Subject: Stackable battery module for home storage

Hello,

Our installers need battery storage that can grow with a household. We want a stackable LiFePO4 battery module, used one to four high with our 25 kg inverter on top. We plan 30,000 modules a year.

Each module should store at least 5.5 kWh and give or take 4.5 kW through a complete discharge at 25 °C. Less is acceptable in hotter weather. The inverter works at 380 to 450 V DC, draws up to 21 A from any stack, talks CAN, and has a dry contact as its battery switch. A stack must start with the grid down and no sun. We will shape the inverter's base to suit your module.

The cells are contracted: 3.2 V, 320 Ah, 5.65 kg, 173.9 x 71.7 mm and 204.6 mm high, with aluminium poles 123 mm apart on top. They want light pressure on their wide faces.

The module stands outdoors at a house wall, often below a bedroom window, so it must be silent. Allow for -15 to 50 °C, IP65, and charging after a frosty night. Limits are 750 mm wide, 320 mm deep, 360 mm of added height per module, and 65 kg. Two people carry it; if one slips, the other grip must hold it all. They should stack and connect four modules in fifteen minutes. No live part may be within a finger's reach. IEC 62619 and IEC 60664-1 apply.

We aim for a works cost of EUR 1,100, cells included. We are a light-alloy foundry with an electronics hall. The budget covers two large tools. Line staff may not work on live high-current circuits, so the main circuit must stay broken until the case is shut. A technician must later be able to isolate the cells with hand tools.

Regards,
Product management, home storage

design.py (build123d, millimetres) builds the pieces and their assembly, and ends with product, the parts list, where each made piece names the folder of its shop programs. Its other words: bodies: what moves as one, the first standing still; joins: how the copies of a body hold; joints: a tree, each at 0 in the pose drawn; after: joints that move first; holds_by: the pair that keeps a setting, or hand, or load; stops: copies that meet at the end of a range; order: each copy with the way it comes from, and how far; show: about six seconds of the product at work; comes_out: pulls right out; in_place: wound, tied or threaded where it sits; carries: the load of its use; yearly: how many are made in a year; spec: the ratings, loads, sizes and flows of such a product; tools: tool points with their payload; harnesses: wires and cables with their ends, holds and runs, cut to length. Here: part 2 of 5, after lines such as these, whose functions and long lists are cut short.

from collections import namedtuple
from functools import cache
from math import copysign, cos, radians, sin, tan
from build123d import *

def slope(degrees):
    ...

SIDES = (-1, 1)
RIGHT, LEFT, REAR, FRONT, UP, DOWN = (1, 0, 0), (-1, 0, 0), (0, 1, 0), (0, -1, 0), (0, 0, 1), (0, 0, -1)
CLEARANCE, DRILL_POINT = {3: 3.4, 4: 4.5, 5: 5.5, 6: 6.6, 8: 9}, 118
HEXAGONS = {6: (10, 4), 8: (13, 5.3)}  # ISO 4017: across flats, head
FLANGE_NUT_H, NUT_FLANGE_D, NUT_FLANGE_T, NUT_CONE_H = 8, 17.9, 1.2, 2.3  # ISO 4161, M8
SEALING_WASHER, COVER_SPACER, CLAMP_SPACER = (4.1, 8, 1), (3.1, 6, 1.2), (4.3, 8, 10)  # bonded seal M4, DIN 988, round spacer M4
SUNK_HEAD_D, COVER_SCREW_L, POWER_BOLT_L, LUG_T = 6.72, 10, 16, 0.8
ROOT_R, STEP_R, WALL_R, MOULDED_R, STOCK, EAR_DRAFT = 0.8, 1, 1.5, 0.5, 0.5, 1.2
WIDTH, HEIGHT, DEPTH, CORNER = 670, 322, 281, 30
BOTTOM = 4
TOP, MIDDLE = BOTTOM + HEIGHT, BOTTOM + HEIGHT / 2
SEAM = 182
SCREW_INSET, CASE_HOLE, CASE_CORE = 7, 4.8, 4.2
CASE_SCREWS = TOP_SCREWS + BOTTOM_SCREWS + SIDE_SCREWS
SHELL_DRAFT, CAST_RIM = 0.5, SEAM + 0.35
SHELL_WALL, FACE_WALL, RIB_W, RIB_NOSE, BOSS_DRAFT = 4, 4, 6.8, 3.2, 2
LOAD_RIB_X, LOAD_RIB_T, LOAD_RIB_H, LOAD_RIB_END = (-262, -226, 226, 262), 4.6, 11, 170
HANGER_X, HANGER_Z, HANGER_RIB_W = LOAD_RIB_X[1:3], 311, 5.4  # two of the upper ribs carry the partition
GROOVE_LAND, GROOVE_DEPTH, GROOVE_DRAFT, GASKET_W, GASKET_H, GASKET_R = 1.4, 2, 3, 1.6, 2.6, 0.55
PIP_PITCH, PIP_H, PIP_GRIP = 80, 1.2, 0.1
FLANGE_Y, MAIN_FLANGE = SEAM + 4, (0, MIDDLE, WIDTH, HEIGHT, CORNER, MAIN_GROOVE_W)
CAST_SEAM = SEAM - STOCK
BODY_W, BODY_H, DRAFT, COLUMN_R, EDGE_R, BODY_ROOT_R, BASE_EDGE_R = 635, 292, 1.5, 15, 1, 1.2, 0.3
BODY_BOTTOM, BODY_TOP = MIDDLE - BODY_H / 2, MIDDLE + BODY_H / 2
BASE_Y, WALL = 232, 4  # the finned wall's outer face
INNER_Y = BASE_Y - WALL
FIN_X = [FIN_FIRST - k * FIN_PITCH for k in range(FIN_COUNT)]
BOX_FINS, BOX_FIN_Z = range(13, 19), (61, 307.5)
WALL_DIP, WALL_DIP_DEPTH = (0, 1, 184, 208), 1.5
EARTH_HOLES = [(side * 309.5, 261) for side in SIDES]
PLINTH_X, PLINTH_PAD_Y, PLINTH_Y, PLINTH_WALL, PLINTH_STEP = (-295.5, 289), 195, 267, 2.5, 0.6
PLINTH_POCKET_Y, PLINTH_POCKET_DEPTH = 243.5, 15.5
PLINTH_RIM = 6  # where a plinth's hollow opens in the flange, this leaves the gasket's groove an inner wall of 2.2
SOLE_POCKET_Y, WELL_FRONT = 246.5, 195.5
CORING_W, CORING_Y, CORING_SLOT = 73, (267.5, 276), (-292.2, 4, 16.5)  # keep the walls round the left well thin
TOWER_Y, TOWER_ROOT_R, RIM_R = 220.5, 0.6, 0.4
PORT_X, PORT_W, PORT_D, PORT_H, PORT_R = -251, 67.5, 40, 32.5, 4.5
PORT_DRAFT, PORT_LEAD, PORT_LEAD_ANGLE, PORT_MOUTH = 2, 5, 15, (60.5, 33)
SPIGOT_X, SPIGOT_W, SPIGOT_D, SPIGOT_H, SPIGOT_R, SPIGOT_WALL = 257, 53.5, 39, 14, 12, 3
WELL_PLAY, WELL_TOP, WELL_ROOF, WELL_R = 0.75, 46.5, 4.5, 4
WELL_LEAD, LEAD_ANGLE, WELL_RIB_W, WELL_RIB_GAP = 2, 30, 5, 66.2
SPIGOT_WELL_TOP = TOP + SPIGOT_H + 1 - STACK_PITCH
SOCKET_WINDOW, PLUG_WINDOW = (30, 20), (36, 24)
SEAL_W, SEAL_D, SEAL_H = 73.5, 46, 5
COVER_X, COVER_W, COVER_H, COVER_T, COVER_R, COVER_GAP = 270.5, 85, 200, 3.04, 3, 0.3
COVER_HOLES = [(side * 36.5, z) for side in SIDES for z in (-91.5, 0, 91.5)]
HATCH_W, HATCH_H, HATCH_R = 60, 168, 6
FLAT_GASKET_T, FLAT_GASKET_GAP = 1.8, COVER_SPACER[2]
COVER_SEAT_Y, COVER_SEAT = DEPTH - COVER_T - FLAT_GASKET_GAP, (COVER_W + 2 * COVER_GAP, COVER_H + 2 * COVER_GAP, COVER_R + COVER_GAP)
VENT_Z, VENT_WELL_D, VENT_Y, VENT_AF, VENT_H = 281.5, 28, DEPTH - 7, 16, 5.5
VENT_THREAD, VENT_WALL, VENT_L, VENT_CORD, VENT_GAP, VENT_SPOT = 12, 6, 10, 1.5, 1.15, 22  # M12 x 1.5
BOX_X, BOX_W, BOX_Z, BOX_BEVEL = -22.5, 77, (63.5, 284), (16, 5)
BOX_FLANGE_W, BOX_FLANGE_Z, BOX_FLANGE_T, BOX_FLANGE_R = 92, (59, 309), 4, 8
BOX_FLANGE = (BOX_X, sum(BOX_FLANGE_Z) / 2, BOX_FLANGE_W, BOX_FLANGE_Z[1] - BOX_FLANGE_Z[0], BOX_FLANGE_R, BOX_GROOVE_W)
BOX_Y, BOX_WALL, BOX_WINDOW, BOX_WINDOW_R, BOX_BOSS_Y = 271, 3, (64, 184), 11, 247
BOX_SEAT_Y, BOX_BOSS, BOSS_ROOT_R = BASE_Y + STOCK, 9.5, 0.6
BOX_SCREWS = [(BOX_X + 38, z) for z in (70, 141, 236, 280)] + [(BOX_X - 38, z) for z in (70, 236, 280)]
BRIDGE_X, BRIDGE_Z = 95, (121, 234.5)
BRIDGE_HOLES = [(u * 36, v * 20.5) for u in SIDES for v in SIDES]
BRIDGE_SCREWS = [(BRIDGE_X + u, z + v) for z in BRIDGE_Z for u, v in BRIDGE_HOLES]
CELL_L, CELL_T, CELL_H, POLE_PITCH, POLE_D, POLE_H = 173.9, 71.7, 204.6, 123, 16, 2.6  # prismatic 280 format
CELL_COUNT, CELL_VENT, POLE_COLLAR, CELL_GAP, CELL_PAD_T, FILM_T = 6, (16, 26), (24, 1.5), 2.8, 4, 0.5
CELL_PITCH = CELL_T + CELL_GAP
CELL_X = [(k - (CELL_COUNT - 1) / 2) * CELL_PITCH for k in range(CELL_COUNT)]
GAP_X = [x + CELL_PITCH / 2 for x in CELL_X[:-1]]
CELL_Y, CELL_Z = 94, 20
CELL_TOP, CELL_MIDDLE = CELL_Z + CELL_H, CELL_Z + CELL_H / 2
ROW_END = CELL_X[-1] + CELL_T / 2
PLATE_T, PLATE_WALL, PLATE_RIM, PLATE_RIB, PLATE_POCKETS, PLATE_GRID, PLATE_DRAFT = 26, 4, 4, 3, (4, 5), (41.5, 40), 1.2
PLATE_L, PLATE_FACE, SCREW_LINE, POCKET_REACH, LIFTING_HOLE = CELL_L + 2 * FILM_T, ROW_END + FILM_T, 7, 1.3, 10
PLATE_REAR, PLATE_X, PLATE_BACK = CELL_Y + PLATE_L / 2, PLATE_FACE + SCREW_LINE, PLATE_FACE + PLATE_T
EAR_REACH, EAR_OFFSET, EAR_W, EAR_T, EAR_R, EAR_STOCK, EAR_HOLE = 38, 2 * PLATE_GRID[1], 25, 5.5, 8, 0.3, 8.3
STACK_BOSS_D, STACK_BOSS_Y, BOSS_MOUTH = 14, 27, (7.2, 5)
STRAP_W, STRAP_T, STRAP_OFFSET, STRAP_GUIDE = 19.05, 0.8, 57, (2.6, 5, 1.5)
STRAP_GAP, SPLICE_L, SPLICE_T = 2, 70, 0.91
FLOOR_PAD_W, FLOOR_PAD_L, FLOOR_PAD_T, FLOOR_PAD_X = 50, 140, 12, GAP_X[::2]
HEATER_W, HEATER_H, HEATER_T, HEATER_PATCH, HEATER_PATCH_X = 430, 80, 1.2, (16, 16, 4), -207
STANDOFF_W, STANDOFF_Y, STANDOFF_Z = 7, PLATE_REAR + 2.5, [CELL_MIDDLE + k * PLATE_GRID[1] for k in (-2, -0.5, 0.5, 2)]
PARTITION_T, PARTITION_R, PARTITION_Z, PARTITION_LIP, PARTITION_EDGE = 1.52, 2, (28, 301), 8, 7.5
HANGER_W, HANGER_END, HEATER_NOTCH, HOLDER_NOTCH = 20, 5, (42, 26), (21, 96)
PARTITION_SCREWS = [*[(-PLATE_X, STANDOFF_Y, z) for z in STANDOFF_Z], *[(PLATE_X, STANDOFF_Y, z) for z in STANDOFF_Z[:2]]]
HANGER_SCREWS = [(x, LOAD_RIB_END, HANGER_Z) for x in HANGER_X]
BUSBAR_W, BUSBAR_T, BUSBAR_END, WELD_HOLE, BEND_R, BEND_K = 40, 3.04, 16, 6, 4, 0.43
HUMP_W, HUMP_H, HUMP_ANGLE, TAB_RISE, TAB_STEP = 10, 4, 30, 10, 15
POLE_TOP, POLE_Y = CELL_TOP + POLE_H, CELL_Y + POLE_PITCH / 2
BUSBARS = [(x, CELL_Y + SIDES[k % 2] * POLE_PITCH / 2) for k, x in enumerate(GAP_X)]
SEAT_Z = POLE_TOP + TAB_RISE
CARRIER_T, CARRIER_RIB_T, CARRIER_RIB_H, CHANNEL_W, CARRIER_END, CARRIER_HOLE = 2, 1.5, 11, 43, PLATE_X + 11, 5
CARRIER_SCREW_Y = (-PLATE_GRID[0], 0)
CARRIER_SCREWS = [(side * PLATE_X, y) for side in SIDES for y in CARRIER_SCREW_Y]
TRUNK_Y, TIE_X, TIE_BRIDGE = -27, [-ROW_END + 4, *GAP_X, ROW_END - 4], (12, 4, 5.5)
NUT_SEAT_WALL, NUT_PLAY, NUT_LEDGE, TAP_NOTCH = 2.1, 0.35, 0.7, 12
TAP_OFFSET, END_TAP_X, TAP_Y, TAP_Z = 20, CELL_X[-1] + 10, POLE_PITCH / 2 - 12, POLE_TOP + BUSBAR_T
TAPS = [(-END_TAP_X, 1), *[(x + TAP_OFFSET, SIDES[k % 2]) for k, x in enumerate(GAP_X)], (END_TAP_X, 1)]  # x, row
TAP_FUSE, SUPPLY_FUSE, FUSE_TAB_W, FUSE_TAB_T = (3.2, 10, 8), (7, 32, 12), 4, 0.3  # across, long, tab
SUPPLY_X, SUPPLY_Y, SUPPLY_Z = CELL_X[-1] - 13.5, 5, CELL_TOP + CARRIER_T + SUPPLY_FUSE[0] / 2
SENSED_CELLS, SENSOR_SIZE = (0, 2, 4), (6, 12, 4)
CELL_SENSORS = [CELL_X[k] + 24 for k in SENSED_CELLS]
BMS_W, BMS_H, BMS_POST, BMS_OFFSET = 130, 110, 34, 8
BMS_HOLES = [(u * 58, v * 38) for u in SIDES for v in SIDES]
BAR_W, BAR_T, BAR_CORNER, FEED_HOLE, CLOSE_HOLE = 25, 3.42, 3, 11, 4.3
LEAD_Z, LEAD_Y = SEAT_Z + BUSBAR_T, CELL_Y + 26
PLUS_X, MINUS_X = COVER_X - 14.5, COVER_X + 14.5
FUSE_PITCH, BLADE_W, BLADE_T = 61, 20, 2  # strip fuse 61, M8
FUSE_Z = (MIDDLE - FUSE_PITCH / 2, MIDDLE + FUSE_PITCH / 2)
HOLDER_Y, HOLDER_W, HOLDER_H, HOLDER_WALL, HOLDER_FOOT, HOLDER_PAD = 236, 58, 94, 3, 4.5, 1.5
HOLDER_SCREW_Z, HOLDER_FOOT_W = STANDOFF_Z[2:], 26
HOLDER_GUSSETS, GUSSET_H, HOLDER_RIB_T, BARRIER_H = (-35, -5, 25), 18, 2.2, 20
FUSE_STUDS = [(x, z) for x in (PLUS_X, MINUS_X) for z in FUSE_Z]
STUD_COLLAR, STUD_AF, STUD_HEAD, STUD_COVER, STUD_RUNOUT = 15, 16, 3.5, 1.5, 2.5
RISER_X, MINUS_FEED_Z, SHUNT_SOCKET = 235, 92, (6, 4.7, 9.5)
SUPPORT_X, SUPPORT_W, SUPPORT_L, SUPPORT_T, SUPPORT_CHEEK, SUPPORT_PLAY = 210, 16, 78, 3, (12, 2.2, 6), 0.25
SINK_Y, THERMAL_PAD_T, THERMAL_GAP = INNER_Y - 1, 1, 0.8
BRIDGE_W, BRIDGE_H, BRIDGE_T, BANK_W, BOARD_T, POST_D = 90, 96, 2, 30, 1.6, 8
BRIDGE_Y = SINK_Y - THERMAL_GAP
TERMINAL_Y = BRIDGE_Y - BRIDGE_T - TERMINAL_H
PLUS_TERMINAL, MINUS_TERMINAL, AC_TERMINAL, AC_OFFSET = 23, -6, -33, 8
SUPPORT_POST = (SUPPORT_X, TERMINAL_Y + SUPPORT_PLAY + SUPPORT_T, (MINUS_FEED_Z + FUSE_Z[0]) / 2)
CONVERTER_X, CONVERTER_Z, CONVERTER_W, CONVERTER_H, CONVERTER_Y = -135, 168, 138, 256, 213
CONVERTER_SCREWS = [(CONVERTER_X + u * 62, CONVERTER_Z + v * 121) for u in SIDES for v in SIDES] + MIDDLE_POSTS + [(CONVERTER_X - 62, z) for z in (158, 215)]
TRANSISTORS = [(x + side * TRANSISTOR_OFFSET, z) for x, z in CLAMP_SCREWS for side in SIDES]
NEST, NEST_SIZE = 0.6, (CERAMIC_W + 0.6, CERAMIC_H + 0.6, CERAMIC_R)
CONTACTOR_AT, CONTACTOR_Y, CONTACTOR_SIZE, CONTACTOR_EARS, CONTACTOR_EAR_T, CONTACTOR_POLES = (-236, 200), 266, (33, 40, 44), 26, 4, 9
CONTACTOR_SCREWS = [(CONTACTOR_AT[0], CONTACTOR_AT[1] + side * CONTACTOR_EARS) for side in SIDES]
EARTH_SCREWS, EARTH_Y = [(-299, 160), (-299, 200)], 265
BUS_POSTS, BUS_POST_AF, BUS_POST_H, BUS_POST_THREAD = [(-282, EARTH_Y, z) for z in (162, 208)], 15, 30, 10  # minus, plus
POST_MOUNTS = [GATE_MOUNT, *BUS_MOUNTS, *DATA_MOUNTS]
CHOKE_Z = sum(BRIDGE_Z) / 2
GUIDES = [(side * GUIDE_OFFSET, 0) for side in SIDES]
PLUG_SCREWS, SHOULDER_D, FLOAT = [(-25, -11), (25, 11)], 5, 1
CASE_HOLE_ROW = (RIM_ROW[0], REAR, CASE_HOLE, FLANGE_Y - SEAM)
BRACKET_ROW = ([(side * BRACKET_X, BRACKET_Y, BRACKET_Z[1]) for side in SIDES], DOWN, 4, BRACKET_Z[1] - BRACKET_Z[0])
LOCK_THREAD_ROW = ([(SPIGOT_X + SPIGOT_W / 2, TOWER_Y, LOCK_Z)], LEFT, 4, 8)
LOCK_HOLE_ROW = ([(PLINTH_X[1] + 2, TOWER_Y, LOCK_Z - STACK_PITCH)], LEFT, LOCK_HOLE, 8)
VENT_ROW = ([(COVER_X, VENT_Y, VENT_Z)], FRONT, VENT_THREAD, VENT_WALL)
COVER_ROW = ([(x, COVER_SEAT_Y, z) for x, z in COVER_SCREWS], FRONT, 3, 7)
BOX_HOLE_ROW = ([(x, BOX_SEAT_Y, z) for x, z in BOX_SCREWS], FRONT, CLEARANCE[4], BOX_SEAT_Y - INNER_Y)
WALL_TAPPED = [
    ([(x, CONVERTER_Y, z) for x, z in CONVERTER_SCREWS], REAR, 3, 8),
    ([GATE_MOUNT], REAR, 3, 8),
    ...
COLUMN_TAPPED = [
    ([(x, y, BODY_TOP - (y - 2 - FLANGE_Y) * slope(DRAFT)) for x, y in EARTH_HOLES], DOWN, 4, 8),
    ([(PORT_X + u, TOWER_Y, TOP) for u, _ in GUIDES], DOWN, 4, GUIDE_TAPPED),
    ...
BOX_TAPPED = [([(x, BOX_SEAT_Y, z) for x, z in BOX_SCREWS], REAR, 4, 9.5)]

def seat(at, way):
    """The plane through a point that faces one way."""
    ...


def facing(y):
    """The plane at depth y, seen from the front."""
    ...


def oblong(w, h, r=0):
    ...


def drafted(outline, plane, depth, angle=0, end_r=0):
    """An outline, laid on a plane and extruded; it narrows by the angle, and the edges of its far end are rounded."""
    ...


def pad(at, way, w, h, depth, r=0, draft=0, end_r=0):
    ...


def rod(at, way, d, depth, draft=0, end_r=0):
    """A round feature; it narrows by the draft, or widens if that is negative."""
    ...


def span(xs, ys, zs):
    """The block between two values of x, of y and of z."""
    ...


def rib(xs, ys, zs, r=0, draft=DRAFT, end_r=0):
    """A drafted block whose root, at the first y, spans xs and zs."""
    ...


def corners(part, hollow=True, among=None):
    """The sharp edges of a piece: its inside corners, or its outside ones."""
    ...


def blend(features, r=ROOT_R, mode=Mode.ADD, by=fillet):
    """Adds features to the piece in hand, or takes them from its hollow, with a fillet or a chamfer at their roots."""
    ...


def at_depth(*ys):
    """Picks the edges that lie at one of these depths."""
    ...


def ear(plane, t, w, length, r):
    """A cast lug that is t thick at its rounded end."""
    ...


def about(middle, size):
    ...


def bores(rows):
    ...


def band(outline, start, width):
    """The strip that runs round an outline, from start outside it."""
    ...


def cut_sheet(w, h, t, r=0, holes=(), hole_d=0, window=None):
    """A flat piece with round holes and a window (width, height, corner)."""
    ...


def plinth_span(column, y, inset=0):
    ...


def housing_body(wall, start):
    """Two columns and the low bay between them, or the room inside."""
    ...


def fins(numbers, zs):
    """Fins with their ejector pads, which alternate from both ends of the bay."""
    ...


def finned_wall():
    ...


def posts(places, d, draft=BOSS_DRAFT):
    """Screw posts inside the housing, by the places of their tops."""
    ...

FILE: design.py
@cache
def housing_room():
    roof, floor = TOP - PLINTH_RIM, BOTTOM + PLINTH_RIM
    with BuildPart(mode=Mode.PRIVATE) as room:
        add(housing_body(WALL, CAST_SEAM))
        for column in (0, 1):
            xs = plinth_span(column, CAST_SEAM, WALL)
            add([rib(xs, (CAST_SEAM, PLINTH_POCKET_Y - 3), (BODY_TOP - 2 * WALL, roof)), rib(xs, (CAST_SEAM, WELL_FRONT), (floor, BODY_BOTTOM + 2 * WALL))])
        add(rib(about(PORT_X + 1, SEAL_W + 2 * WALL + 2), (DEPTH, WELL_FRONT), (-WELL_TOP, WELL_TOP + WELL_ROOF + 1), 3, 1), mode=Mode.SUBTRACT)
        fillet(corners(room.part, hollow=False).filter_by(at_depth(CAST_SEAM), reverse=True), STEP_R)
        # ribs for the blind holes of both connectors and of the outer earth screws
        blend([*[rib(about(PORT_X + u, 8.2), (DEPTH, TOWER_Y + v - 5), (WELL_TOP, WELL_TOP + 14.5), 3, SHELL_DRAFT) for u, v in PLUG_SCREWS],
               *[rib(about(PORT_X + u, 7.6), (PLINTH_POCKET_Y, TOWER_Y - 5), (TOP - 13, TOP + 5), 3, SHELL_DRAFT) for u, _ in GUIDES],
               *[rib(about(x + copysign(WALL, x), 15), (DEPTH, y - 6), (TOP - 30.5, TOP), 3) for x, y in EARTH_HOLES]], mode=Mode.SUBTRACT)
        # the vent's seat, the hatch's frame and its screw bosses
        blend([rod((COVER_X, VENT_Y - VENT_WALL, VENT_Z), REAR, VENT_WELL_D + 6, DEPTH - VENT_Y + VENT_WALL, -3),
               rib(about(COVER_X, COVER_W + WALL), (DEPTH, COVER_SEAT_Y - 3.5), about(MIDDLE, COVER_H + 2 * WALL))], STEP_R, Mode.SUBTRACT)
        blend([rib(about(COVER_X + 1.1 * u, 16), (DEPTH, COVER_SEAT_Y - 11), about(MIDDLE + v, 7), 3) for u, v in COVER_HOLES], mode=Mode.SUBTRACT)
        # heat seats and posts
        blend([pad((BRIDGE_X, INNER_Y, z), FRONT, BRIDGE_W, BRIDGE_H, INNER_Y - SINK_Y + STOCK, 3, 5) for z in BRIDGE_Z], mode=Mode.SUBTRACT)
        add(posts([(x, BRIDGE_Y - STOCK, z) for x, z in BRIDGE_SCREWS], POST_D + STOCK, 45), mode=Mode.SUBTRACT)
        blend([*posts(POST_MOUNTS, POST_D - 1.5, DRAFT), *posts([(x, CONVERTER_Y, z) for x, z in CONVERTER_SCREWS], POST_D - 1),
               *posts([SUPPORT_POST, *[(x, CONTACTOR_Y, z) for x, z in CONTACTOR_SCREWS]], POST_D + 1),
               *posts([*BUS_POSTS, *[(x, EARTH_Y - STOCK, z) for x, z in EARTH_SCREWS]], POST_D + 2)], STEP_R, Mode.SUBTRACT, chamfer)
    return room.part


def seal_band(flange, grown):
    """The strip that the gasket's groove takes in a flange, grown on each side."""
    x, z, w, h, r, wide = flange
    inset = GROOVE_LAND + wide
    return band(Pos(x, z) * oblong(w - 2 * inset, h - 2 * inset, r - inset), -grown, wide + 2 * grown)


def groove(flange, y):
    """The gasket's cast groove in a flange that is milled to the depth y."""
    with BuildPart(mode=Mode.PRIVATE) as channel:
        extrude(facing(y - STOCK) * seal_band(flange, STOCK * slope(GROOVE_DRAFT)), GROOVE_DEPTH + STOCK, dir=REAR)
        draft(channel.faces().sort_by(Axis.Y)[1:-1], seat((0, y - STOCK, 0), REAR), GROOVE_DRAFT)
        fillet(channel.edges().filter_by(at_depth(y + GROOVE_DEPTH)), GASKET_R)
    return channel.part


def port_tower():
    """The connector's shroud."""
    straight = PORT_H - PORT_LEAD
    lean = straight * slope(PORT_DRAFT)
    with BuildPart(mode=Mode.PRIVATE) as tower:
        add(pad((PORT_X, TOWER_Y, TOP), UP, PORT_W, PORT_D, straight, PORT_R, PORT_DRAFT))
        add(pad((PORT_X, TOWER_Y, TOP + straight), UP, PORT_W - 2 * lean, PORT_D - 2 * lean, PORT_LEAD, PORT_R - lean, PORT_LEAD_ANGLE))
        add(pad((PORT_X, TOWER_Y, TOP + PORT_H), DOWN, *PORT_MOUTH, PORT_H, 2, DRAFT), mode=Mode.SUBTRACT)
        fillet(tower.edges().group_by(Axis.Z)[-1], RIM_R)
    return tower.part


def spigot():
    """It locates the module above, and has a boss for the locking screw."""
    with BuildPart(mode=Mode.PRIVATE) as tower:
        add(pad((SPIGOT_X, TOWER_Y, TOP), UP, SPIGOT_W, SPIGOT_D, SPIGOT_H, SPIGOT_R, DRAFT))
        add(pad((SPIGOT_X, TOWER_Y, TOP + SPIGOT_H), DOWN, SPIGOT_W - 2 * SPIGOT_WALL, SPIGOT_D - 2 * SPIGOT_WALL, SPIGOT_H, SPIGOT_R - SPIGOT_WALL, 3), mode=Mode.SUBTRACT)
        fillet(tower.edges().group_by(Axis.Z)[-1], RIM_R)
        blend(pad((SPIGOT_X + SPIGOT_W / 2 - 4, TOWER_Y, TOP), UP, 6, 11, SPIGOT_H - 2, 1.5, 3))
    return tower.part


def plinth(column, zs):
    (a, b), (c, d) = (plinth_span(column, y) for y in (FLANGE_Y, PLINTH_Y))
    with BuildPart(mode=Mode.PRIVATE) as block:
        with BuildSketch(Plane.XY.offset(zs[0])) as plan:
            Polygon((a, FLANGE_Y), (b, FLANGE_Y), (d, PLINTH_Y), (c, PLINTH_Y), align=None)
            fillet(plan.vertices().group_by(Axis.Y)[-1].sort_by(Axis.X)[column], WALL_R)
        extrude(amount=zs[1] - zs[0])
    return block.part


def upright_pocket(xs, ys, zs, r=WALL_R + 0.5, draft=DRAFT):
    """A hollow that a slide forms, from the first z to the second."""
    return pad((sum(xs) / 2, sum(ys) / 2, zs[0]), UP if zs[1] > zs[0] else DOWN, xs[1] - xs[0], ys[1] - ys[0], abs(zs[1] - zs[0]), r, draft, ROOT_R)


def plinth_steps():
    """Each tower's pad stands a little proud of the strip before it."""
    front = FLANGE_Y + WALL_R
    return [pad((sum(plinth_span(column, SEAM)) / 2, (front + PLINTH_PAD_Y) / 2, TOP), DOWN, 2 * PORT_W, PLINTH_PAD_Y - front, PLINTH_STEP, 0, 30, ROOT_R) for column in (0, 1)]


def top_pockets():
    """The pocket behind each tower, and the socket's window."""
    ys, zs = (PLINTH_POCKET_Y, PLINTH_Y - PLINTH_WALL), (TOP, TOP - PLINTH_POCKET_DEPTH)
    return [*[upright_pocket(plinth_span(column, PLINTH_Y, PLINTH_WALL), ys, zs, draft=2.5) for column in (0, 1)], pad((PORT_X, TOWER_Y, TOP), DOWN, *SOCKET_WINDOW, PLINTH_RIM + 2, 3, PORT_DRAFT)]


def port_well():
    """A rib on each end wall brings the tower of the module below within the plug's float."""
    with BuildPart(mode=Mode.PRIVATE) as well:
        add(upright_pocket(about(PORT_X, SEAL_W - 1), about(TOWER_Y, PORT_D + 2 * WELL_PLAY), (BOTTOM, WELL_TOP), WELL_R + 2))
        add([pad((PORT_X + side * (WELL_RIB_GAP / 2 + WELL_RIB_W), TOWER_Y, WELL_TOP), DOWN, 2 * WELL_RIB_W, WELL_RIB_W, WELL_TOP - BOTTOM, WALL_R, DRAFT) for side in SIDES],
            mode=Mode.SUBTRACT)
    return well.part


def bottom_pockets():
    """The wells that take the towers of the module below, the plug's window, and the coring round its well."""
    behind, (slot_x, slot_w, slot_h) = (SOLE_POCKET_Y, PLINTH_Y - PLINTH_WALL), CORING_SLOT
    lead = WELL_LEAD * slope(LEAD_ANGLE)
    return [upright_pocket(about(SPIGOT_X, SPIGOT_W + 2 * WELL_PLAY), about(TOWER_Y, SPIGOT_D + 2 * WELL_PLAY), (BOTTOM, SPIGOT_WELL_TOP), WELL_R),
            pad((SPIGOT_X, TOWER_Y, BOTTOM), UP, *[size + 2 * (WELL_PLAY + lead) for size in (SPIGOT_W, SPIGOT_D)], 2 * WELL_LEAD, WELL_R + lead, LEAD_ANGLE),
            port_well(),
            pad((PORT_X, TOWER_Y, BOTTOM), UP, SEAL_W, SEAL_D, SEAL_H, 2 * PORT_R, DRAFT, ROOT_R),
            pad((PORT_X, TOWER_Y, WELL_TOP), UP, *PLUG_WINDOW, WELL_ROOF + 1, 3, 3),
            upright_pocket(plinth_span(0, PLINTH_Y, PLINTH_WALL), behind, (BOTTOM, BODY_BOTTOM + 1)),
            *[upright_pocket(about(PORT_X, CORING_W), ys, (BOTTOM, WELL_TOP + 1), 2.5) for ys in (behind, CORING_Y)],
            upright_pocket(about(slot_x, slot_w), about(TOWER_Y, SEAL_D), (BOTTOM, BOTTOM + slot_h), WALL_R, 2)]


def rear_pockets():
    """The hollow soles, the dip in the finned wall, the hatch with its recess, the vent's well and the cored leads of the case screws' holes."""
    first, last, *dip_z = WALL_DIP
    soles = [rib(plinth_span(column, PLINTH_Y, PLINTH_WALL + 0.5), (PLINTH_Y + WALL_R, y), (BOTTOM + PLINTH_WALL, BODY_BOTTOM + 0.5), WALL_R, end_r=ROOT_R)
             for column, y in enumerate((PLINTH_Y - 3 * PLINTH_WALL, SOLE_POCKET_Y))]
    return [*soles, rib((FIN_X[first] - 3.2, FIN_X[last] + 3.2), (BASE_Y, BASE_Y - WALL_DIP_DEPTH), dip_z, 2, 20, ROOT_R),
            pad((COVER_X, DEPTH, MIDDLE), FRONT, COVER_W + 2 * (COVER_GAP - STOCK), COVER_H + 2 * (COVER_GAP - STOCK), DEPTH - COVER_SEAT_Y - STOCK, COVER_R, 3, ROOT_R),
            pad((COVER_X, COVER_SEAT_Y + STOCK, MIDDLE), FRONT, HATCH_W, HATCH_H, WALL + STOCK, HATCH_R, 3),
            rod((COVER_X, DEPTH, VENT_Z), FRONT, VENT_WELL_D, DEPTH - VENT_Y - STOCK, 10, STEP_R),
            *[rod((x, FLANGE_Y, z), FRONT, CASE_CORE, FLANGE_Y - CAST_SEAM, 3) for x, z in CASE_SCREWS]]


@cache
def housing_casting():
    with BuildPart(mode=Mode.PRIVATE) as housing:
        add(housing_body(0, FLANGE_Y))
        fillet(housing.edges().filter_by(Axis.X).filter_by(at_depth(BASE_Y)), BASE_EDGE_R)
        add([plinth(column, zs) for column in (0, 1) for zs in ((BODY_TOP - WALL, TOP), (BOTTOM, BODY_BOTTOM + WALL))])
        add(pad((0, FLANGE_Y, MIDDLE), FRONT, WIDTH, HEIGHT, FLANGE_Y - CAST_SEAM, CORNER))
        fillet(corners(housing.part), BODY_ROOT_R)
        fillet(corners(housing.part, hollow=False).filter_by(at_depth(DEPTH)), EDGE_R)
        blend([port_tower(), spigot()], TOWER_ROOT_R)
        blend(rib(about(BOX_X, BOX_FLANGE_W), (BASE_Y, BOX_SEAT_Y + STOCK), BOX_FLANGE_Z, BOX_FLANGE_R, 40))
        add([housing_room(), *plinth_steps(), *top_pockets(), *bottom_pockets()], mode=Mode.SUBTRACT)
        add(finned_wall())
        add(rear_pockets(), mode=Mode.SUBTRACT)
    return housing.part


def heat_seat_stock(z):
    """What is milled off under a bridge board; its four posts stand proud by the thermal pad's gap."""
    with BuildPart(mode=Mode.PRIVATE) as stock:
        add(pad((BRIDGE_X, SINK_Y, z), FRONT, BRIDGE_W + 2, BRIDGE_H + 2, THERMAL_GAP + 2 * STOCK))
        add([rod((BRIDGE_X + u, SINK_Y, z + v), FRONT, POST_D, THERMAL_GAP) for u, v in BRIDGE_HOLES], mode=Mode.SUBTRACT)
    return stock.part


def make_rear_housing():
    with BuildPart() as housing:
        add(housing_casting())
        add([pad((0, SEAM, MIDDLE), FRONT, WIDTH + 2, HEIGHT + 2, 2 * STOCK),
             pad((BOX_X, BOX_SEAT_Y, BOX_FLANGE[1]), REAR, *BOX_FLANGE[2:4], 2 * STOCK),
             pad((BOX_X, INNER_Y, CHOKE_Z), REAR, *BOX_WINDOW, 2 * WALL, BOX_WINDOW_R),
             pad((COVER_X, COVER_SEAT_Y, MIDDLE), REAR, *COVER_SEAT[:2], 2 * COVER_T, COVER_SEAT[2]),
             rod((COVER_X, VENT_Y, VENT_Z), REAR, VENT_SPOT, 2 * STOCK),
             *[heat_seat_stock(z) for z in BRIDGE_Z],
             *[rod((x, EARTH_Y, z), FRONT, 1.5 * POST_D, 2 * STOCK) for x, z in EARTH_SCREWS],
             *[pad((x, INNER_Y, z), REAR, *NEST_SIZE[:2], NEST, NEST_SIZE[2]) for x, z in TRANSISTORS],
             *bores([*WALL_TAPPED, *COLUMN_TAPPED, BRACKET_ROW, LOCK_THREAD_ROW, LOCK_HOLE_ROW, VENT_ROW, COVER_ROW, BOX_HOLE_ROW, CASE_HOLE_ROW])], mode=Mode.SUBTRACT)
        extrude(facing(SEAM) * seal_band(MAIN_FLANGE, 0), GROOVE_DEPTH, dir=REAR, mode=Mode.SUBTRACT)
    return housing.part


def groove_gasket(flange):
    """Pips along its sides hold it in the groove while the flanges are brought together."""
    x, z, w, h, _, wide = flange
    inset = 2 * GROOVE_LAND + wide
    with BuildPart() as gasket:
        extrude(seal_band(flange, (GASKET_W - wide) / 2), GASKET_H, dir=UP)
        fillet(gasket.edges().filter_by(Axis.Z, reverse=True), GASKET_R)
        for rows in ((PIP_PITCH, h - inset, int(w / PIP_PITCH), 2), (w - inset, PIP_PITCH, 2, int(h / PIP_PITCH))):
            with Locations((x, z, GASKET_H / 2)), GridLocations(*rows):
                Cylinder(wide / 2 + PIP_GRIP, PIP_H)
    return gasket.part


def make_main_gasket():
    return groove_gasket(MAIN_FLANGE)


def make_service_cover():
    with BuildPart() as cover:
        with BuildSketch():
            RectangleRounded(COVER_W, COVER_H, COVER_R)
        extrude(amount=COVER_T)
        with Locations(*[(u, v, COVER_T) for u, v in COVER_HOLES]):
            CounterSinkHole(CLEARANCE[3] / 2, SUNK_HEAD_D / 2, counter_sink_angle=90)
    return cover.part


def make_cover_gasket():
    """Its holes grip the spacers, on which the screws draw the cover down."""
    return cut_sheet(COVER_W, COVER_H, FLAT_GASKET_T, COVER_R, COVER_HOLES, COVER_SPACER[1] - 0.3, (HATCH_W + 1, HATCH_H + 1, HATCH_R + 0.5))


# Magnetics box

def box_body(wall):
    with BuildPart(mode=Mode.PRIVATE) as body:
        add(rib(about(BOX_X, BOX_W - 2 * wall), (BASE_Y, BOX_Y - wall), (BOX_Z[0] + wall, BOX_Z[1] - wall)))
        for end, size in zip((0, -1), BOX_BEVEL):
            chamfer(body.edges().filter_by(Axis.X).group_by(Axis.Y)[-1].sort_by(Axis.Z)[end], size - wall / 2)
        fillet(body.edges().filter_by(Axis.X).filter_by(at_depth(BASE_Y), reverse=True), 2 * WALL_R)
    return body.part


@cache
def box_room():
    with BuildPart(mode=Mode.PRIVATE) as room:
        add(box_body(BOX_WALL))
        fillet(corners(room.part, hollow=False).filter_by(at_depth(BASE_Y), reverse=True), WALL_R)
        add([rod((x, BASE_Y, z), REAR, POST_D, BOX_Y - BASE_Y, -DRAFT) for x, z in BOX_SCREWS], mode=Mode.SUBTRACT)
        fillet(corners(room.part, hollow=False).filter_by(at_depth(BASE_Y), reverse=True), ROOT_R)
    return room.part


@cache
def box_casting():
    with BuildPart(mode=Mode.PRIVATE) as box:
        add([rib(about(BOX_X, BOX_FLANGE_W), (BOX_SEAT_Y - STOCK, BOX_SEAT_Y + BOX_FLANGE_T), BOX_FLANGE_Z, BOX_FLANGE_R), box_body(0)])
        fillet(corners(box.part).filter_by(Axis.X), STEP_R)
        blend(fins(BOX_FINS, BOX_FIN_Z))
        blend([pad((x, BASE_Y, z), REAR, BOX_BOSS, BOX_BOSS, BOX_BOSS_Y - BASE_Y, 2, BOSS_DRAFT, STEP_R) for x, z in BOX_SCREWS], BOSS_ROOT_R)
        add([box_room(), groove(BOX_FLANGE, BOX_SEAT_Y)], mode=Mode.SUBTRACT)
    return box.part


def make_magnetics_box():
    with BuildPart() as box:
        add(box_casting())
        split(bisect_by=facing(BOX_SEAT_Y), keep=Keep.BOTTOM)
        add(bores(BOX_TAPPED), mode=Mode.SUBTRACT)
    return box.part


def make_box_gasket():
    return groove_gasket(BOX_FLANGE)


# Cell stack

def make_cell():
    """Its plus pole is the rear one."""
    with BuildPart() as cell:
        extrude(oblong(CELL_T, CELL_L, 3), CELL_H)
        with BuildSketch(Plane.XY.offset(CELL_H)):
            SlotOverall(CELL_VENT[1], CELL_VENT[0], rotation=90)
        extrude(amount=-1, mode=Mode.SUBTRACT)
        for d, h in (POLE_COLLAR, (POLE_D, POLE_H)):
            with BuildSketch(Plane.XY.offset(CELL_H)), GridLocations(0, POLE_PITCH, 1, 2):
                Circle(d / 2)
            extrude(amount=h)
    return cell.part


def make_cell_pad():
    """The stack is pressed to a set length; the pads take up the cells' tolerance, and their swelling."""
    return cut_sheet(CELL_L - 8, CELL_H - 8, CELL_PAD_T, 3)

def make_end_insulator():
    return cut_sheet(PLATE_L, CELL_H, FILM_T, 1)


def make_side_liner():
    return cut_sheet(2 * ROW_END, CELL_H, FILM_T, 2)


def make_floor_liner():
    return cut_sheet(2 * ROW_END, PLATE_L, FILM_T, 2)


def make_floor_pad():
    return cut_sheet(FLOOR_PAD_W, FLOOR_PAD_L, FLOOR_PAD_T, 8)


# The end plate's own x runs to the rear, and its z away from the cells
PLATE_LEAN, EAR_X = SCREW_LINE * slope(PLATE_DRAFT), STACK_BOSS_Y - CELL_Y + EAR_T / 2
PLATE_TAPPED = [
    *[([(y, side * (CELL_H / 2 - PLATE_LEAN / 2), SCREW_LINE) for y in CARRIER_SCREW_Y], (0, -side, 0), 4, 10) for side in SIDES],
    ([(STANDOFF_Y - CELL_Y - PLATE_LEAN / 2, z - CELL_MIDDLE, SCREW_LINE) for z in STANDOFF_Z], LEFT, 4, 12.5),
]
PLATE_POST_ROW = ([(BMS_OFFSET + u, v, BMS_POST) for u, v in BMS_HOLES], DOWN, 3, 8)
PLATE_PLAIN = [
    ([(STACK_BOSS_Y - CELL_Y, side * EAR_OFFSET, EAR_REACH) for side in SIDES], RIGHT, EAR_HOLE, EAR_T),
    ([(PLATE_L / 2, side * PLATE_GRID[1], PLATE_T / 2 + 1) for side in SIDES], LEFT, LIFTING_HOLE, PLATE_RIM + 2),  # for the hooks that lower the stack into the shell
]


@cache
def plate_casting():
    (columns, rows), (across, up) = PLATE_POCKETS, PLATE_GRID
    with BuildPart(mode=Mode.PRIVATE) as plate:
        add(pad((0, 0, 0), UP, PLATE_L, CELL_H, PLATE_T, draft=PLATE_DRAFT))
        fillet(plate.edges().filter_by(Axis.Y).group_by(Axis.Z)[-1], PLATE_RIM)
        add([pad((STANDOFF_Y - CELL_Y - PLATE_RIM / 2, z - CELL_MIDDLE, 0), UP, PLATE_RIM, STANDOFF_W, SCREW_LINE + 6, draft=PLATE_DRAFT) for z in STANDOFF_Z])
        pocket = pad((0, 0, PLATE_T), DOWN, across - PLATE_RIB, up - PLATE_RIB, PLATE_T - PLATE_WALL, draft=BOSS_DRAFT)
        with GridLocations(across, up, columns, rows):
            add(pocket, mode=Mode.SUBTRACT)
        # the rear pockets reach further, which keeps the rim thin at the standoffs
        with Locations(((columns - 1) / 2 * across + POCKET_REACH, 0)), GridLocations(0, up, 1, rows):
            add(pocket, mode=Mode.SUBTRACT)
        # bosses behind the threads in the rim
        for mouths, way, d, depth in PLATE_TAPPED:
            long, wide = depth + 2, 2 * d
            add([pad((x + way[0] * (long / 2 + 3), y + way[1] * (long / 2 + 3), 1), UP, *((long, wide) if way[0] else (wide, long)), SCREW_LINE + 4, draft=BOSS_DRAFT)
                 for x, y, _ in mouths])
        add([rod(mouth, DOWN, POST_D - 1, BMS_POST - 1, -PLATE_DRAFT) for mouth in PLATE_POST_ROW[0]])
        add([ear(Plane((EAR_X, side * EAR_OFFSET, 0)), EAR_T + 2 * EAR_STOCK, EAR_W, EAR_REACH + EAR_R, EAR_R) for side in SIDES])
        add([pad((-1.5 * across, side * EAR_OFFSET, 0), UP, across, PLATE_RIB + 1, PLATE_T - 3, draft=BOSS_DRAFT) for side in SIDES])  # a web across each ear
        fillet(corners(plate.part), STEP_R)
        add([pad((column * across, side * STRAP_OFFSET + edge * (STRAP_W + STRAP_GUIDE[1] + 0.4) / 2, PLATE_T), UP, *STRAP_GUIDE, draft=5)
             for column in SIDES for side in SIDES for edge in SIDES])
    return plate.part


def make_end_plate():
    with BuildPart() as plate:
        add(plate_casting())
        add([pad((EAR_X + side * EAR_T / 2, 0, EAR_REACH), (side, 0, 0), CELL_H, 2 * EAR_R, 2 * STOCK) for side in SIDES], mode=Mode.SUBTRACT)
        add(bores([*PLATE_TAPPED, PLATE_POST_ROW, *PLATE_PLAIN]), mode=Mode.SUBTRACT)
    return plate.part


def make_strap():
    """Banded round the pressed stack between the end plates' guides; the squeezed cell pads keep it taut. The pair bears 58 kN."""
    with BuildPart() as strap:
        extrude(band(oblong(2 * PLATE_BACK, PLATE_L, PLATE_RIM), 0, STRAP_T), STRAP_W / 2, both=True)
        add(span((0, WIDTH), about(0, STRAP_GAP), about(0, STRAP_W)), mode=Mode.SUBTRACT)
    return strap.part


def make_strap_splice():
    """It laps both ends of a strap on the right end plate, clear of cells and liners, and is laser welded to them in lengthwise seams."""
    return cut_sheet(SPLICE_L, STRAP_W, SPLICE_T, 2)


def make_heater():
    with BuildPart() as heater:
        extrude(oblong(HEATER_W, HEATER_H, 3), HEATER_T)
        add(pad((HEATER_PATCH_X, 0, 0), UP, *HEATER_PATCH, 2))
    return heater.part


def make_cell_sensor():
    with BuildPart() as sensor:
        add(pad((0, 0, 0), UP, *SENSOR_SIZE, 1.5))
    return sensor.part


def tabbed_fuse(size, height):
    """Its wire is soldered on at the origin; the nickel tab at its far end is welded to a busbar."""
    d, long, tab = size
    with BuildPart() as fuse:
        add([rod((0, 0, height), REAR, d, long), span(about(0, FUSE_TAB_W), (long - 2, long + tab), (0, FUSE_TAB_T))])
    return fuse.part


def make_tap_fuse():
    return tabbed_fuse(TAP_FUSE, (TAP_FUSE[0] + FUSE_TAB_T) / 2)


def make_supply_fuse():
    return tabbed_fuse(SUPPLY_FUSE, SUPPLY_Z - TAP_Z)


def hexagon(across_flats):
    with BuildSketch(mode=Mode.PRIVATE) as outline:
        RegularPolygon(across_flats / 2, 6, major_radius=False)
    return outline.sketch


def tie_windows():
    long, wide, high = TIE_BRIDGE
    return [pad((x, TRUNK_Y, 0), UP, long - 2 * CARRIER_T, wide + 4, high - CARRIER_RIB_T, draft=3) for x in TIE_X]


def make_busbar_carrier():
    seat_h, lead_h = SEAT_Z - NUT_CONE_H - CELL_TOP, LEAD_Z - CELL_TOP
    nut, nuts = HEXAGONS[8][0], [(side * PLATE_X, POLE_PITCH / 2) for side in SIDES]
    wall = lambda x, y, w, d, h: pad((x, y, CARRIER_T), UP, w, d, h - CARRIER_T, draft=0.75)
    with BuildPart() as carrier:
        with BuildSketch():
            RectangleRounded(2 * CARRIER_END, PLATE_L, 4)
            with GridLocations(CELL_PITCH, POLE_PITCH, CELL_COUNT, 2):
                Circle(POLE_D / 2 + 6, mode=Mode.SUBTRACT)
            with GridLocations(CELL_PITCH, 0, CELL_COUNT, 1):
                SlotOverall(CELL_VENT[1] + 2, CELL_VENT[0] + 2, rotation=90, mode=Mode.SUBTRACT)
            with Locations(*[(x, 0) for x in CELL_SENSORS]):
                RectangleRounded(SENSOR_SIZE[0] + 2, SENSOR_SIZE[1] + 2, 2, mode=Mode.SUBTRACT)
            with Locations(*CARRIER_SCREWS):
                Circle(CARRIER_HOLE / 2, mode=Mode.SUBTRACT)
        extrude(amount=CARRIER_T)
        # a channel for each row of busbars with a barrier between neighbours, saddles for the minus lead, and a barrier where it passes the plus tab
        add([wall(0, row * POLE_PITCH / 2 + side * CHANNEL_W / 2, 2 * ROW_END, CARRIER_RIB_T, CARRIER_RIB_H) for row in SIDES for side in SIDES])
        add([wall(x, CELL_Y - y, CARRIER_RIB_T, CHANNEL_W, CARRIER_RIB_H) for x, y in BUSBARS])
        add([wall(x, LEAD_Y - CELL_Y - 3.5, CARRIER_T, BAR_W, lead_h + BAR_T) for x in GAP_X[::2]])
        add(wall(ROW_END, (POLE_PITCH - CHANNEL_W) / 2, 2 * (CARRIER_END - CARRIER_T - ROW_END), CARRIER_RIB_T, lead_h + BAR_T + 2))
        # seats for the terminal nuts, and bridges for the cable ties
        add([drafted(hexagon(nut + 2 * NUT_SEAT_WALL), seat((x, y, CARRIER_T), UP), seat_h - CARRIER_T, 0.5) for x, y in nuts])
        add([wall(x, TRUNK_Y, *TIE_BRIDGE) for x in TIE_X])
        fillet(corners(carrier.part).filter_by_position(Axis.Z, 0, CARRIER_RIB_H - 1), MOULDED_R)
        for across, depth, r in ((nut + NUT_PLAY, FLANGE_NUT_H - NUT_CONE_H, 0), (nut - 2 * NUT_LEDGE, seat_h - CARRIER_T, MOULDED_R)):
            add([drafted(hexagon(across), seat((x, y, seat_h), DOWN), depth, 1, r) for x, y in nuts], mode=Mode.SUBTRACT)
        add([pad((x, row * (POLE_PITCH - CHANNEL_W) / 2, CARRIER_RIB_H), DOWN, TAP_NOTCH, 5, CARRIER_RIB_H - 2 * CARRIER_T, 0, 5, STEP_R)
             for x, row in (*TAPS, (-SUPPLY_X, 1), (SUPPLY_X, 1))], mode=Mode.SUBTRACT)
        add([pad((x, LEAD_Y - CELL_Y + 1, lead_h + BAR_T), DOWN, 5, BAR_W + 3, BAR_T, draft=3) for x in GAP_X[::2]] + tie_windows(), mode=Mode.SUBTRACT)
    return carrier.part


def make_busbar_cover():
    return cut_sheet(2 * (CELL_X[-1] + TAB_STEP - 1), CHANNEL_W + 2 * CARRIER_RIB_T, FILM_T, 2)


# Bent bars and sheet. path: the corners of the middle line in the bar's plane; outline and holes: points on that line's sheet; r: inside the bends

Bar = namedtuple("Bar", "plane t path outline holes r", defaults=[BEND_R])
Leg = namedtuple("Leg", "plane start end turn")


def bar_legs(bar):
    """Each flat leg: the plane in which the blank lies there, its stretch of the blank, and the bend that follows."""
    corners = [bar.plane.from_local_coords(corner) for corner in bar.path]
    ways = [(b - a).normalized() for a, b in zip(corners, corners[1:])]
    turns = [a.get_signed_angle(b, bar.plane.z_dir) for a, b in zip(ways, ways[1:])] + [0]
    legs, start, before = [], 0, 0
    for a, b, way, turn in zip(corners, corners[1:], ways, turns):
        after = (bar.r + bar.t / 2) * slope(abs(turn) / 2)
        end = start + (b - a).length - before - after
        legs.append(Leg(Plane(a + way * (before - start), x_dir=way, z_dir=way.cross(bar.plane.z_dir)), start, end, turn))
        start, before = end + radians(abs(turn)) * (bar.r + BEND_K * bar.t), after
    return legs


def in_blank(bar, point):
    """Where a point of the bent bar lies in its flat blank."""
    for leg in bar_legs(bar):
        flat = leg.plane.to_local_coords(Vector(point))
        if abs(flat.Z) < 0.01 and leg.start - 0.01 < flat.X < leg.end + 0.01:
            return flat.X, flat.Y


def bent(bar):
    with BuildSketch() as blank:
        Polygon(*[in_blank(bar, corner) for corner in bar.outline], align=None)
        fillet(blank.vertices(), BAR_CORNER)
        for centre, d in bar.holes:
            with Locations(in_blank(bar, centre)):
                Circle(d / 2, mode=Mode.SUBTRACT)
    with BuildPart() as piece:
        for leg in bar_legs(bar):
            with BuildSketch(leg.plane):
                add(blank.sketch)
                with Locations(((leg.start + leg.end) / 2, 0)):
                    Rectangle(leg.end - leg.start, 2 * WIDTH, mode=Mode.INTERSECT)
            flat = extrude(amount=bar.t / 2, both=True, mode=Mode.PRIVATE)
            add(flat)
            if leg.turn:
                hand = 1 if leg.turn > 0 else -1
                centre = leg.plane.from_local_coords((leg.end, 0, -hand * (bar.r + bar.t / 2)))
                revolve(flat.faces().group_by(Axis(centre, leg.plane.x_dir))[-1], Axis(centre, bar.plane.z_dir * hand), abs(leg.turn))
    return piece.part


def straight_bar(plane, t, w, path, holes):
    """A bar of one width; each hole is a point of the path and a diameter."""
    at = lambda point, across: plane.from_local_coords((*point, across))
    return Bar(plane, t, path, [at(path[0], -w / 2), at(path[-1], -w / 2), at(path[-1], w / 2), at(path[0], w / 2)], [(at(point, 0), d) for point, d in holes])


def series_busbar():
    """The hump lets the cells swell."""
    end, foot, z = CELL_PITCH / 2 + BUSBAR_END, HUMP_W / 2 + HUMP_H / slope(HUMP_ANGLE), BUSBAR_T / 2
    path = [(-end, z), (-foot, z), (-HUMP_W / 2, z + HUMP_H), (HUMP_W / 2, z + HUMP_H), (foot, z), (end, z)]
    return straight_bar(Plane.XZ, BUSBAR_T, BUSBAR_W, path, [((side * CELL_PITCH / 2, z), WELD_HOLE) for side in SIDES])


def end_tab():
    bolt, z = PLATE_X - CELL_X[-1], BUSBAR_T / 2
    path = [(-BUSBAR_END, z), (TAB_STEP, z), (TAB_STEP + TAB_RISE, z + TAB_RISE), (bolt + BAR_W / 2, z + TAB_RISE)]
    return straight_bar(Plane.XZ, BUSBAR_T, BUSBAR_W, path, [((0, z), WELD_HOLE), ((bolt, z + TAB_RISE), CLEARANCE[8])])


def lead(side, x, plan):
    """From an end tab over the cells, then down into the fuse bay."""
    y, z, end = HOLDER_Y + BAR_T / 2, LEAD_Z + BAR_T / 2, FUSE_Z[1] - BAR_W / 2
    outline = [(u, v, z) for u, v in plan] + [(x + BAR_W / 2, y, end), (x - BAR_W / 2, y, end)]
    return Bar(Plane.YZ, BAR_T, [(min(v for _, v in plan), z), (y, z), (y, end)], outline, [((side * PLATE_X, POLE_Y, z), CLEARANCE[8]), ((x, y, FUSE_Z[1]), CLEARANCE[8])])


def plus_lead():
    (front, rear), (left, right), end = about(POLE_Y, BAR_W), about(PLUS_X, BAR_W), PLATE_X - BAR_W / 2
    return lead(1, PLUS_X, [(left, rear), (end, rear), (end, front), (right, front)])


def minus_lead():
    (front, rear), (left, right), (outer, inner), end = about(LEAD_Y, BAR_W), about(MINUS_X, BAR_W), about(-PLATE_X, BAR_W), POLE_Y + BAR_W / 2
    return lead(-1, MINUS_X, [(left, rear), (inner, rear), (inner, end), (outer, end), (outer, front), (right, front)])


def feed_bar(x, terminal, in_bay, over_boards):
    """From the fuse bay forward round the column's wall, and on to a terminal of each bridge board. Its wide hole finds the stud as the case is shut:
    it has 1.5 of room all round, and the play of dowels, holder, support and terminals comes to 1.3 at the most."""
    rear, front = HOLDER_Y + BAR_T / 2, TERMINAL_Y - BAR_T / 2
    path = [(BRIDGE_X + terminal - BAR_W / 2, front), (RISER_X, front), (RISER_X, rear), (x + BAR_W / 2, rear)]
    holes = [((x, rear, FUSE_Z[0]), FEED_HOLE), *[((BRIDGE_X + terminal, front, z), CLEARANCE[5]) for z in BRIDGE_Z]]
    return Bar(Plane.XY, BAR_T, path, [(u, rear, v) for u, v in in_bay] + [(u, front, v) for u, v in over_boards], holes)


def plus_bar():
    (low, high), (left, right), end = about(FUSE_Z[0], BAR_W), about(BRIDGE_X + PLUS_TERMINAL, BAR_W), PLUS_X + BAR_W / 2
    bottom, top = BRIDGE_Z[0] - BAR_W / 2, BRIDGE_Z[1] + BAR_W / 2
    return feed_bar(PLUS_X, PLUS_TERMINAL, [(end, low), (end, high)], [(right, high), (right, top), (left, top), (left, bottom), (right, bottom), (right, low)])


def minus_bar():
    (low, high), (left, right), (inner, outer) = about(MINUS_FEED_Z, BAR_W), about(BRIDGE_X + MINUS_TERMINAL, BAR_W), about(MINUS_X, BAR_W)
    end, top = FUSE_Z[0] + BAR_W / 2, BRIDGE_Z[1] + BAR_W / 2
    return feed_bar(MINUS_X, MINUS_TERMINAL, [(outer, low), (outer, end), (inner, end), (inner, high)], [(right, high), (right, top), (left, top), (left, low)])


def partition():
    """It screens the 400 V parts from a venting cell's jet and the cells from their radiant heat, and hangs the rear of the stack from the roof."""
    y, ear_y, half, (low, high) = STANDOFF_Y + PARTITION_T / 2, LOAD_RIB_END + PARTITION_T / 2, PLATE_X + PARTITION_EDGE, PARTITION_Z
    top, ear_x = HANGER_Z + HANGER_END, half - HANGER_W

    def edge(side, notch, middle):
        deep, (start, end) = half - notch[0], about(middle, notch[1])
        return [(side * x, *rest) for x, *rest in ((half, y + PARTITION_LIP, low), (half, y, start), (deep, y, start), (deep, y, end), (half, y, end),
                                                   (half, ear_y, top), (ear_x, ear_y, top), (ear_x, y - PARTITION_LIP, high))]

    return Bar(Plane.YZ, PARTITION_T, [(y + PARTITION_LIP, low), (y, low), (y, high), (ear_y, high), (ear_y, top)],
               edge(-1, HEATER_NOTCH, CELL_MIDDLE) + edge(1, HOLDER_NOTCH, MIDDLE)[::-1],
               [((x, seat_y + PARTITION_T / 2, z), CLEARANCE[d] + 0.5) for screws, d in ((PARTITION_SCREWS, 4), (HANGER_SCREWS, 3)) for x, seat_y, z in screws], PARTITION_R)


def make_partition():
    return bent(partition())


def make_series_busbar():
    return bent(series_busbar())


def make_end_tab():
    return bent(end_tab())


def make_plus_lead():
    return bent(plus_lead())


def make_minus_lead():
    return bent(minus_lead())


def make_plus_bar():
    return bent(plus_bar())


def make_minus_bar():
    return bent(minus_bar())


def make_bar_support():
    """Its cheeks place both feed bars close to the fuse bay, and keep the studs' push off the boards' terminals."""
    bars, cheeks = about(0, FUSE_Z[0] - MINUS_FEED_Z), about(0, BAR_W + 2 * SUPPORT_PLAY + SUPPORT_CHEEK[1])
    with BuildPart() as support:
        add(cut_sheet(SUPPORT_W, SUPPORT_L, SUPPORT_T, 2, [(0, 0)], CLOSE_HOLE))
        blend([pad((0, bar + cheek, SUPPORT_T), UP, *SUPPORT_CHEEK, draft=0.75, end_r=ROOT_R) for bar in bars for cheek in cheeks], MOULDED_R)
    return support.part


# Fuse bay. The holder's own z runs to the front from the face that the bars lie on

HOLDER_DEPTH = HOLDER_Y - STANDOFF_Y
HOLDER_STUDS = [Plane((x - COVER_X, z - MIDDLE, 0), x_dir=REAR) for x, z in FUSE_STUDS]


def make_fuse_stud():
    """Its head is moulded in. The bar lies on its collar, so no plastic is in the clamped stack."""
    with BuildPart() as stud:
        add([shank(8, POWER_BOLT_L), rod((0, 0, 0), UP, STUD_COLLAR, HOLDER_WALL)])
        add(drafted(hexagon(STUD_AF), Plane.XY.offset(HOLDER_WALL), STUD_HEAD))
    return stud.part


def holder_inserts():
    return [plane.location * make_fuse_stud() for plane in HOLDER_STUDS]


def holder_room():
    with BuildPart(mode=Mode.PRIVATE) as room:
        add(pad((0, 0, HOLDER_DEPTH), DOWN, HOLDER_W - 2 * HOLDER_WALL + 2, HOLDER_H - 2 * HOLDER_WALL + 2, HOLDER_DEPTH - HOLDER_WALL, 3, 1, WALL_R))
        blend([drafted(hexagon(STUD_AF + 2 * STUD_COVER), plane.offset(HOLDER_WALL), STUD_HEAD + STUD_COVER, 1) for plane in HOLDER_STUDS], MOULDED_R, Mode.SUBTRACT)
    return room.part


def holder_gusset(v, rim):
    with BuildPart(mode=Mode.PRIVATE) as gusset:
        with BuildSketch(Plane.XZ.offset(-v)):
            Polygon((PLATE_X - COVER_X - 6, rim - 1), (1 - HOLDER_W / 2, rim - 1), (1 - HOLDER_W / 2, rim - GUSSET_H), align=None)
        extrude(amount=HOLDER_RIB_T, both=True)
        add(pad((-HOLDER_W / 2, v, rim), DOWN, HOLDER_W, HOLDER_RIB_T, rim, draft=0.75), mode=Mode.INTERSECT)
    return gusset.part


def make_fuse_holder():
    rim, foot_x = HOLDER_DEPTH - HOLDER_PAD, PLATE_X - COVER_X
    with BuildPart() as holder:
        add(pad((0, 0, rim), DOWN, HOLDER_W + 2, HOLDER_H + 2, rim, 2 + HOLDER_WALL, 1))
        blend(pad((foot_x + 4, 0, rim), DOWN, HOLDER_FOOT_W, HOLDER_H - 6, HOLDER_FOOT - HOLDER_PAD, 0, 1), STEP_R)
        blend([holder_gusset(v, rim) for v in HOLDER_GUSSETS], MOULDED_R)
        blend([*[rod((foot_x, z - MIDDLE, rim), UP, 11, HOLDER_PAD, 5) for z in HOLDER_SCREW_Z],
               pad((0, 0, 0), DOWN, HOLDER_RIB_T, HOLDER_H - 4, BARRIER_H, draft=0.75)], MOULDED_R)  # barrier between fuse and shunt
        add([holder_room(), *holder_inserts()], mode=Mode.SUBTRACT)
        add([rod((foot_x, z - MIDDLE, HOLDER_DEPTH), DOWN, CLOSE_HOLE, HOLDER_FOOT) for z in HOLDER_SCREW_Z], mode=Mode.SUBTRACT)
    return holder.part


def blade_link(body):
    """Two bolt blades with a body between them."""
    with BuildPart() as link:
        add(cut_sheet(BLADE_W, FUSE_PITCH + BLADE_W, BLADE_T, 3, [(0, side * FUSE_PITCH / 2) for side in SIDES], 8.6))
        add(pad((0, 0, (BLADE_T - body[2]) / 2), UP, *body, 1))
    return link.part


def make_main_fuse():
    return blade_link((22, 32, 8))


def make_shunt():
    """Its sense contacts end in a JST PH socket."""
    wide, long, high = SHUNT_SOCKET
    with BuildPart() as shunt:
        add([blade_link((BLADE_W + 1, 16, 4)), pad((0, 0, 0), UP, wide + 2, long + 2, high)])
        add(pad((0, 0, high), DOWN, wide, long, high / 2), mode=Mode.SUBTRACT)
    return shunt.part
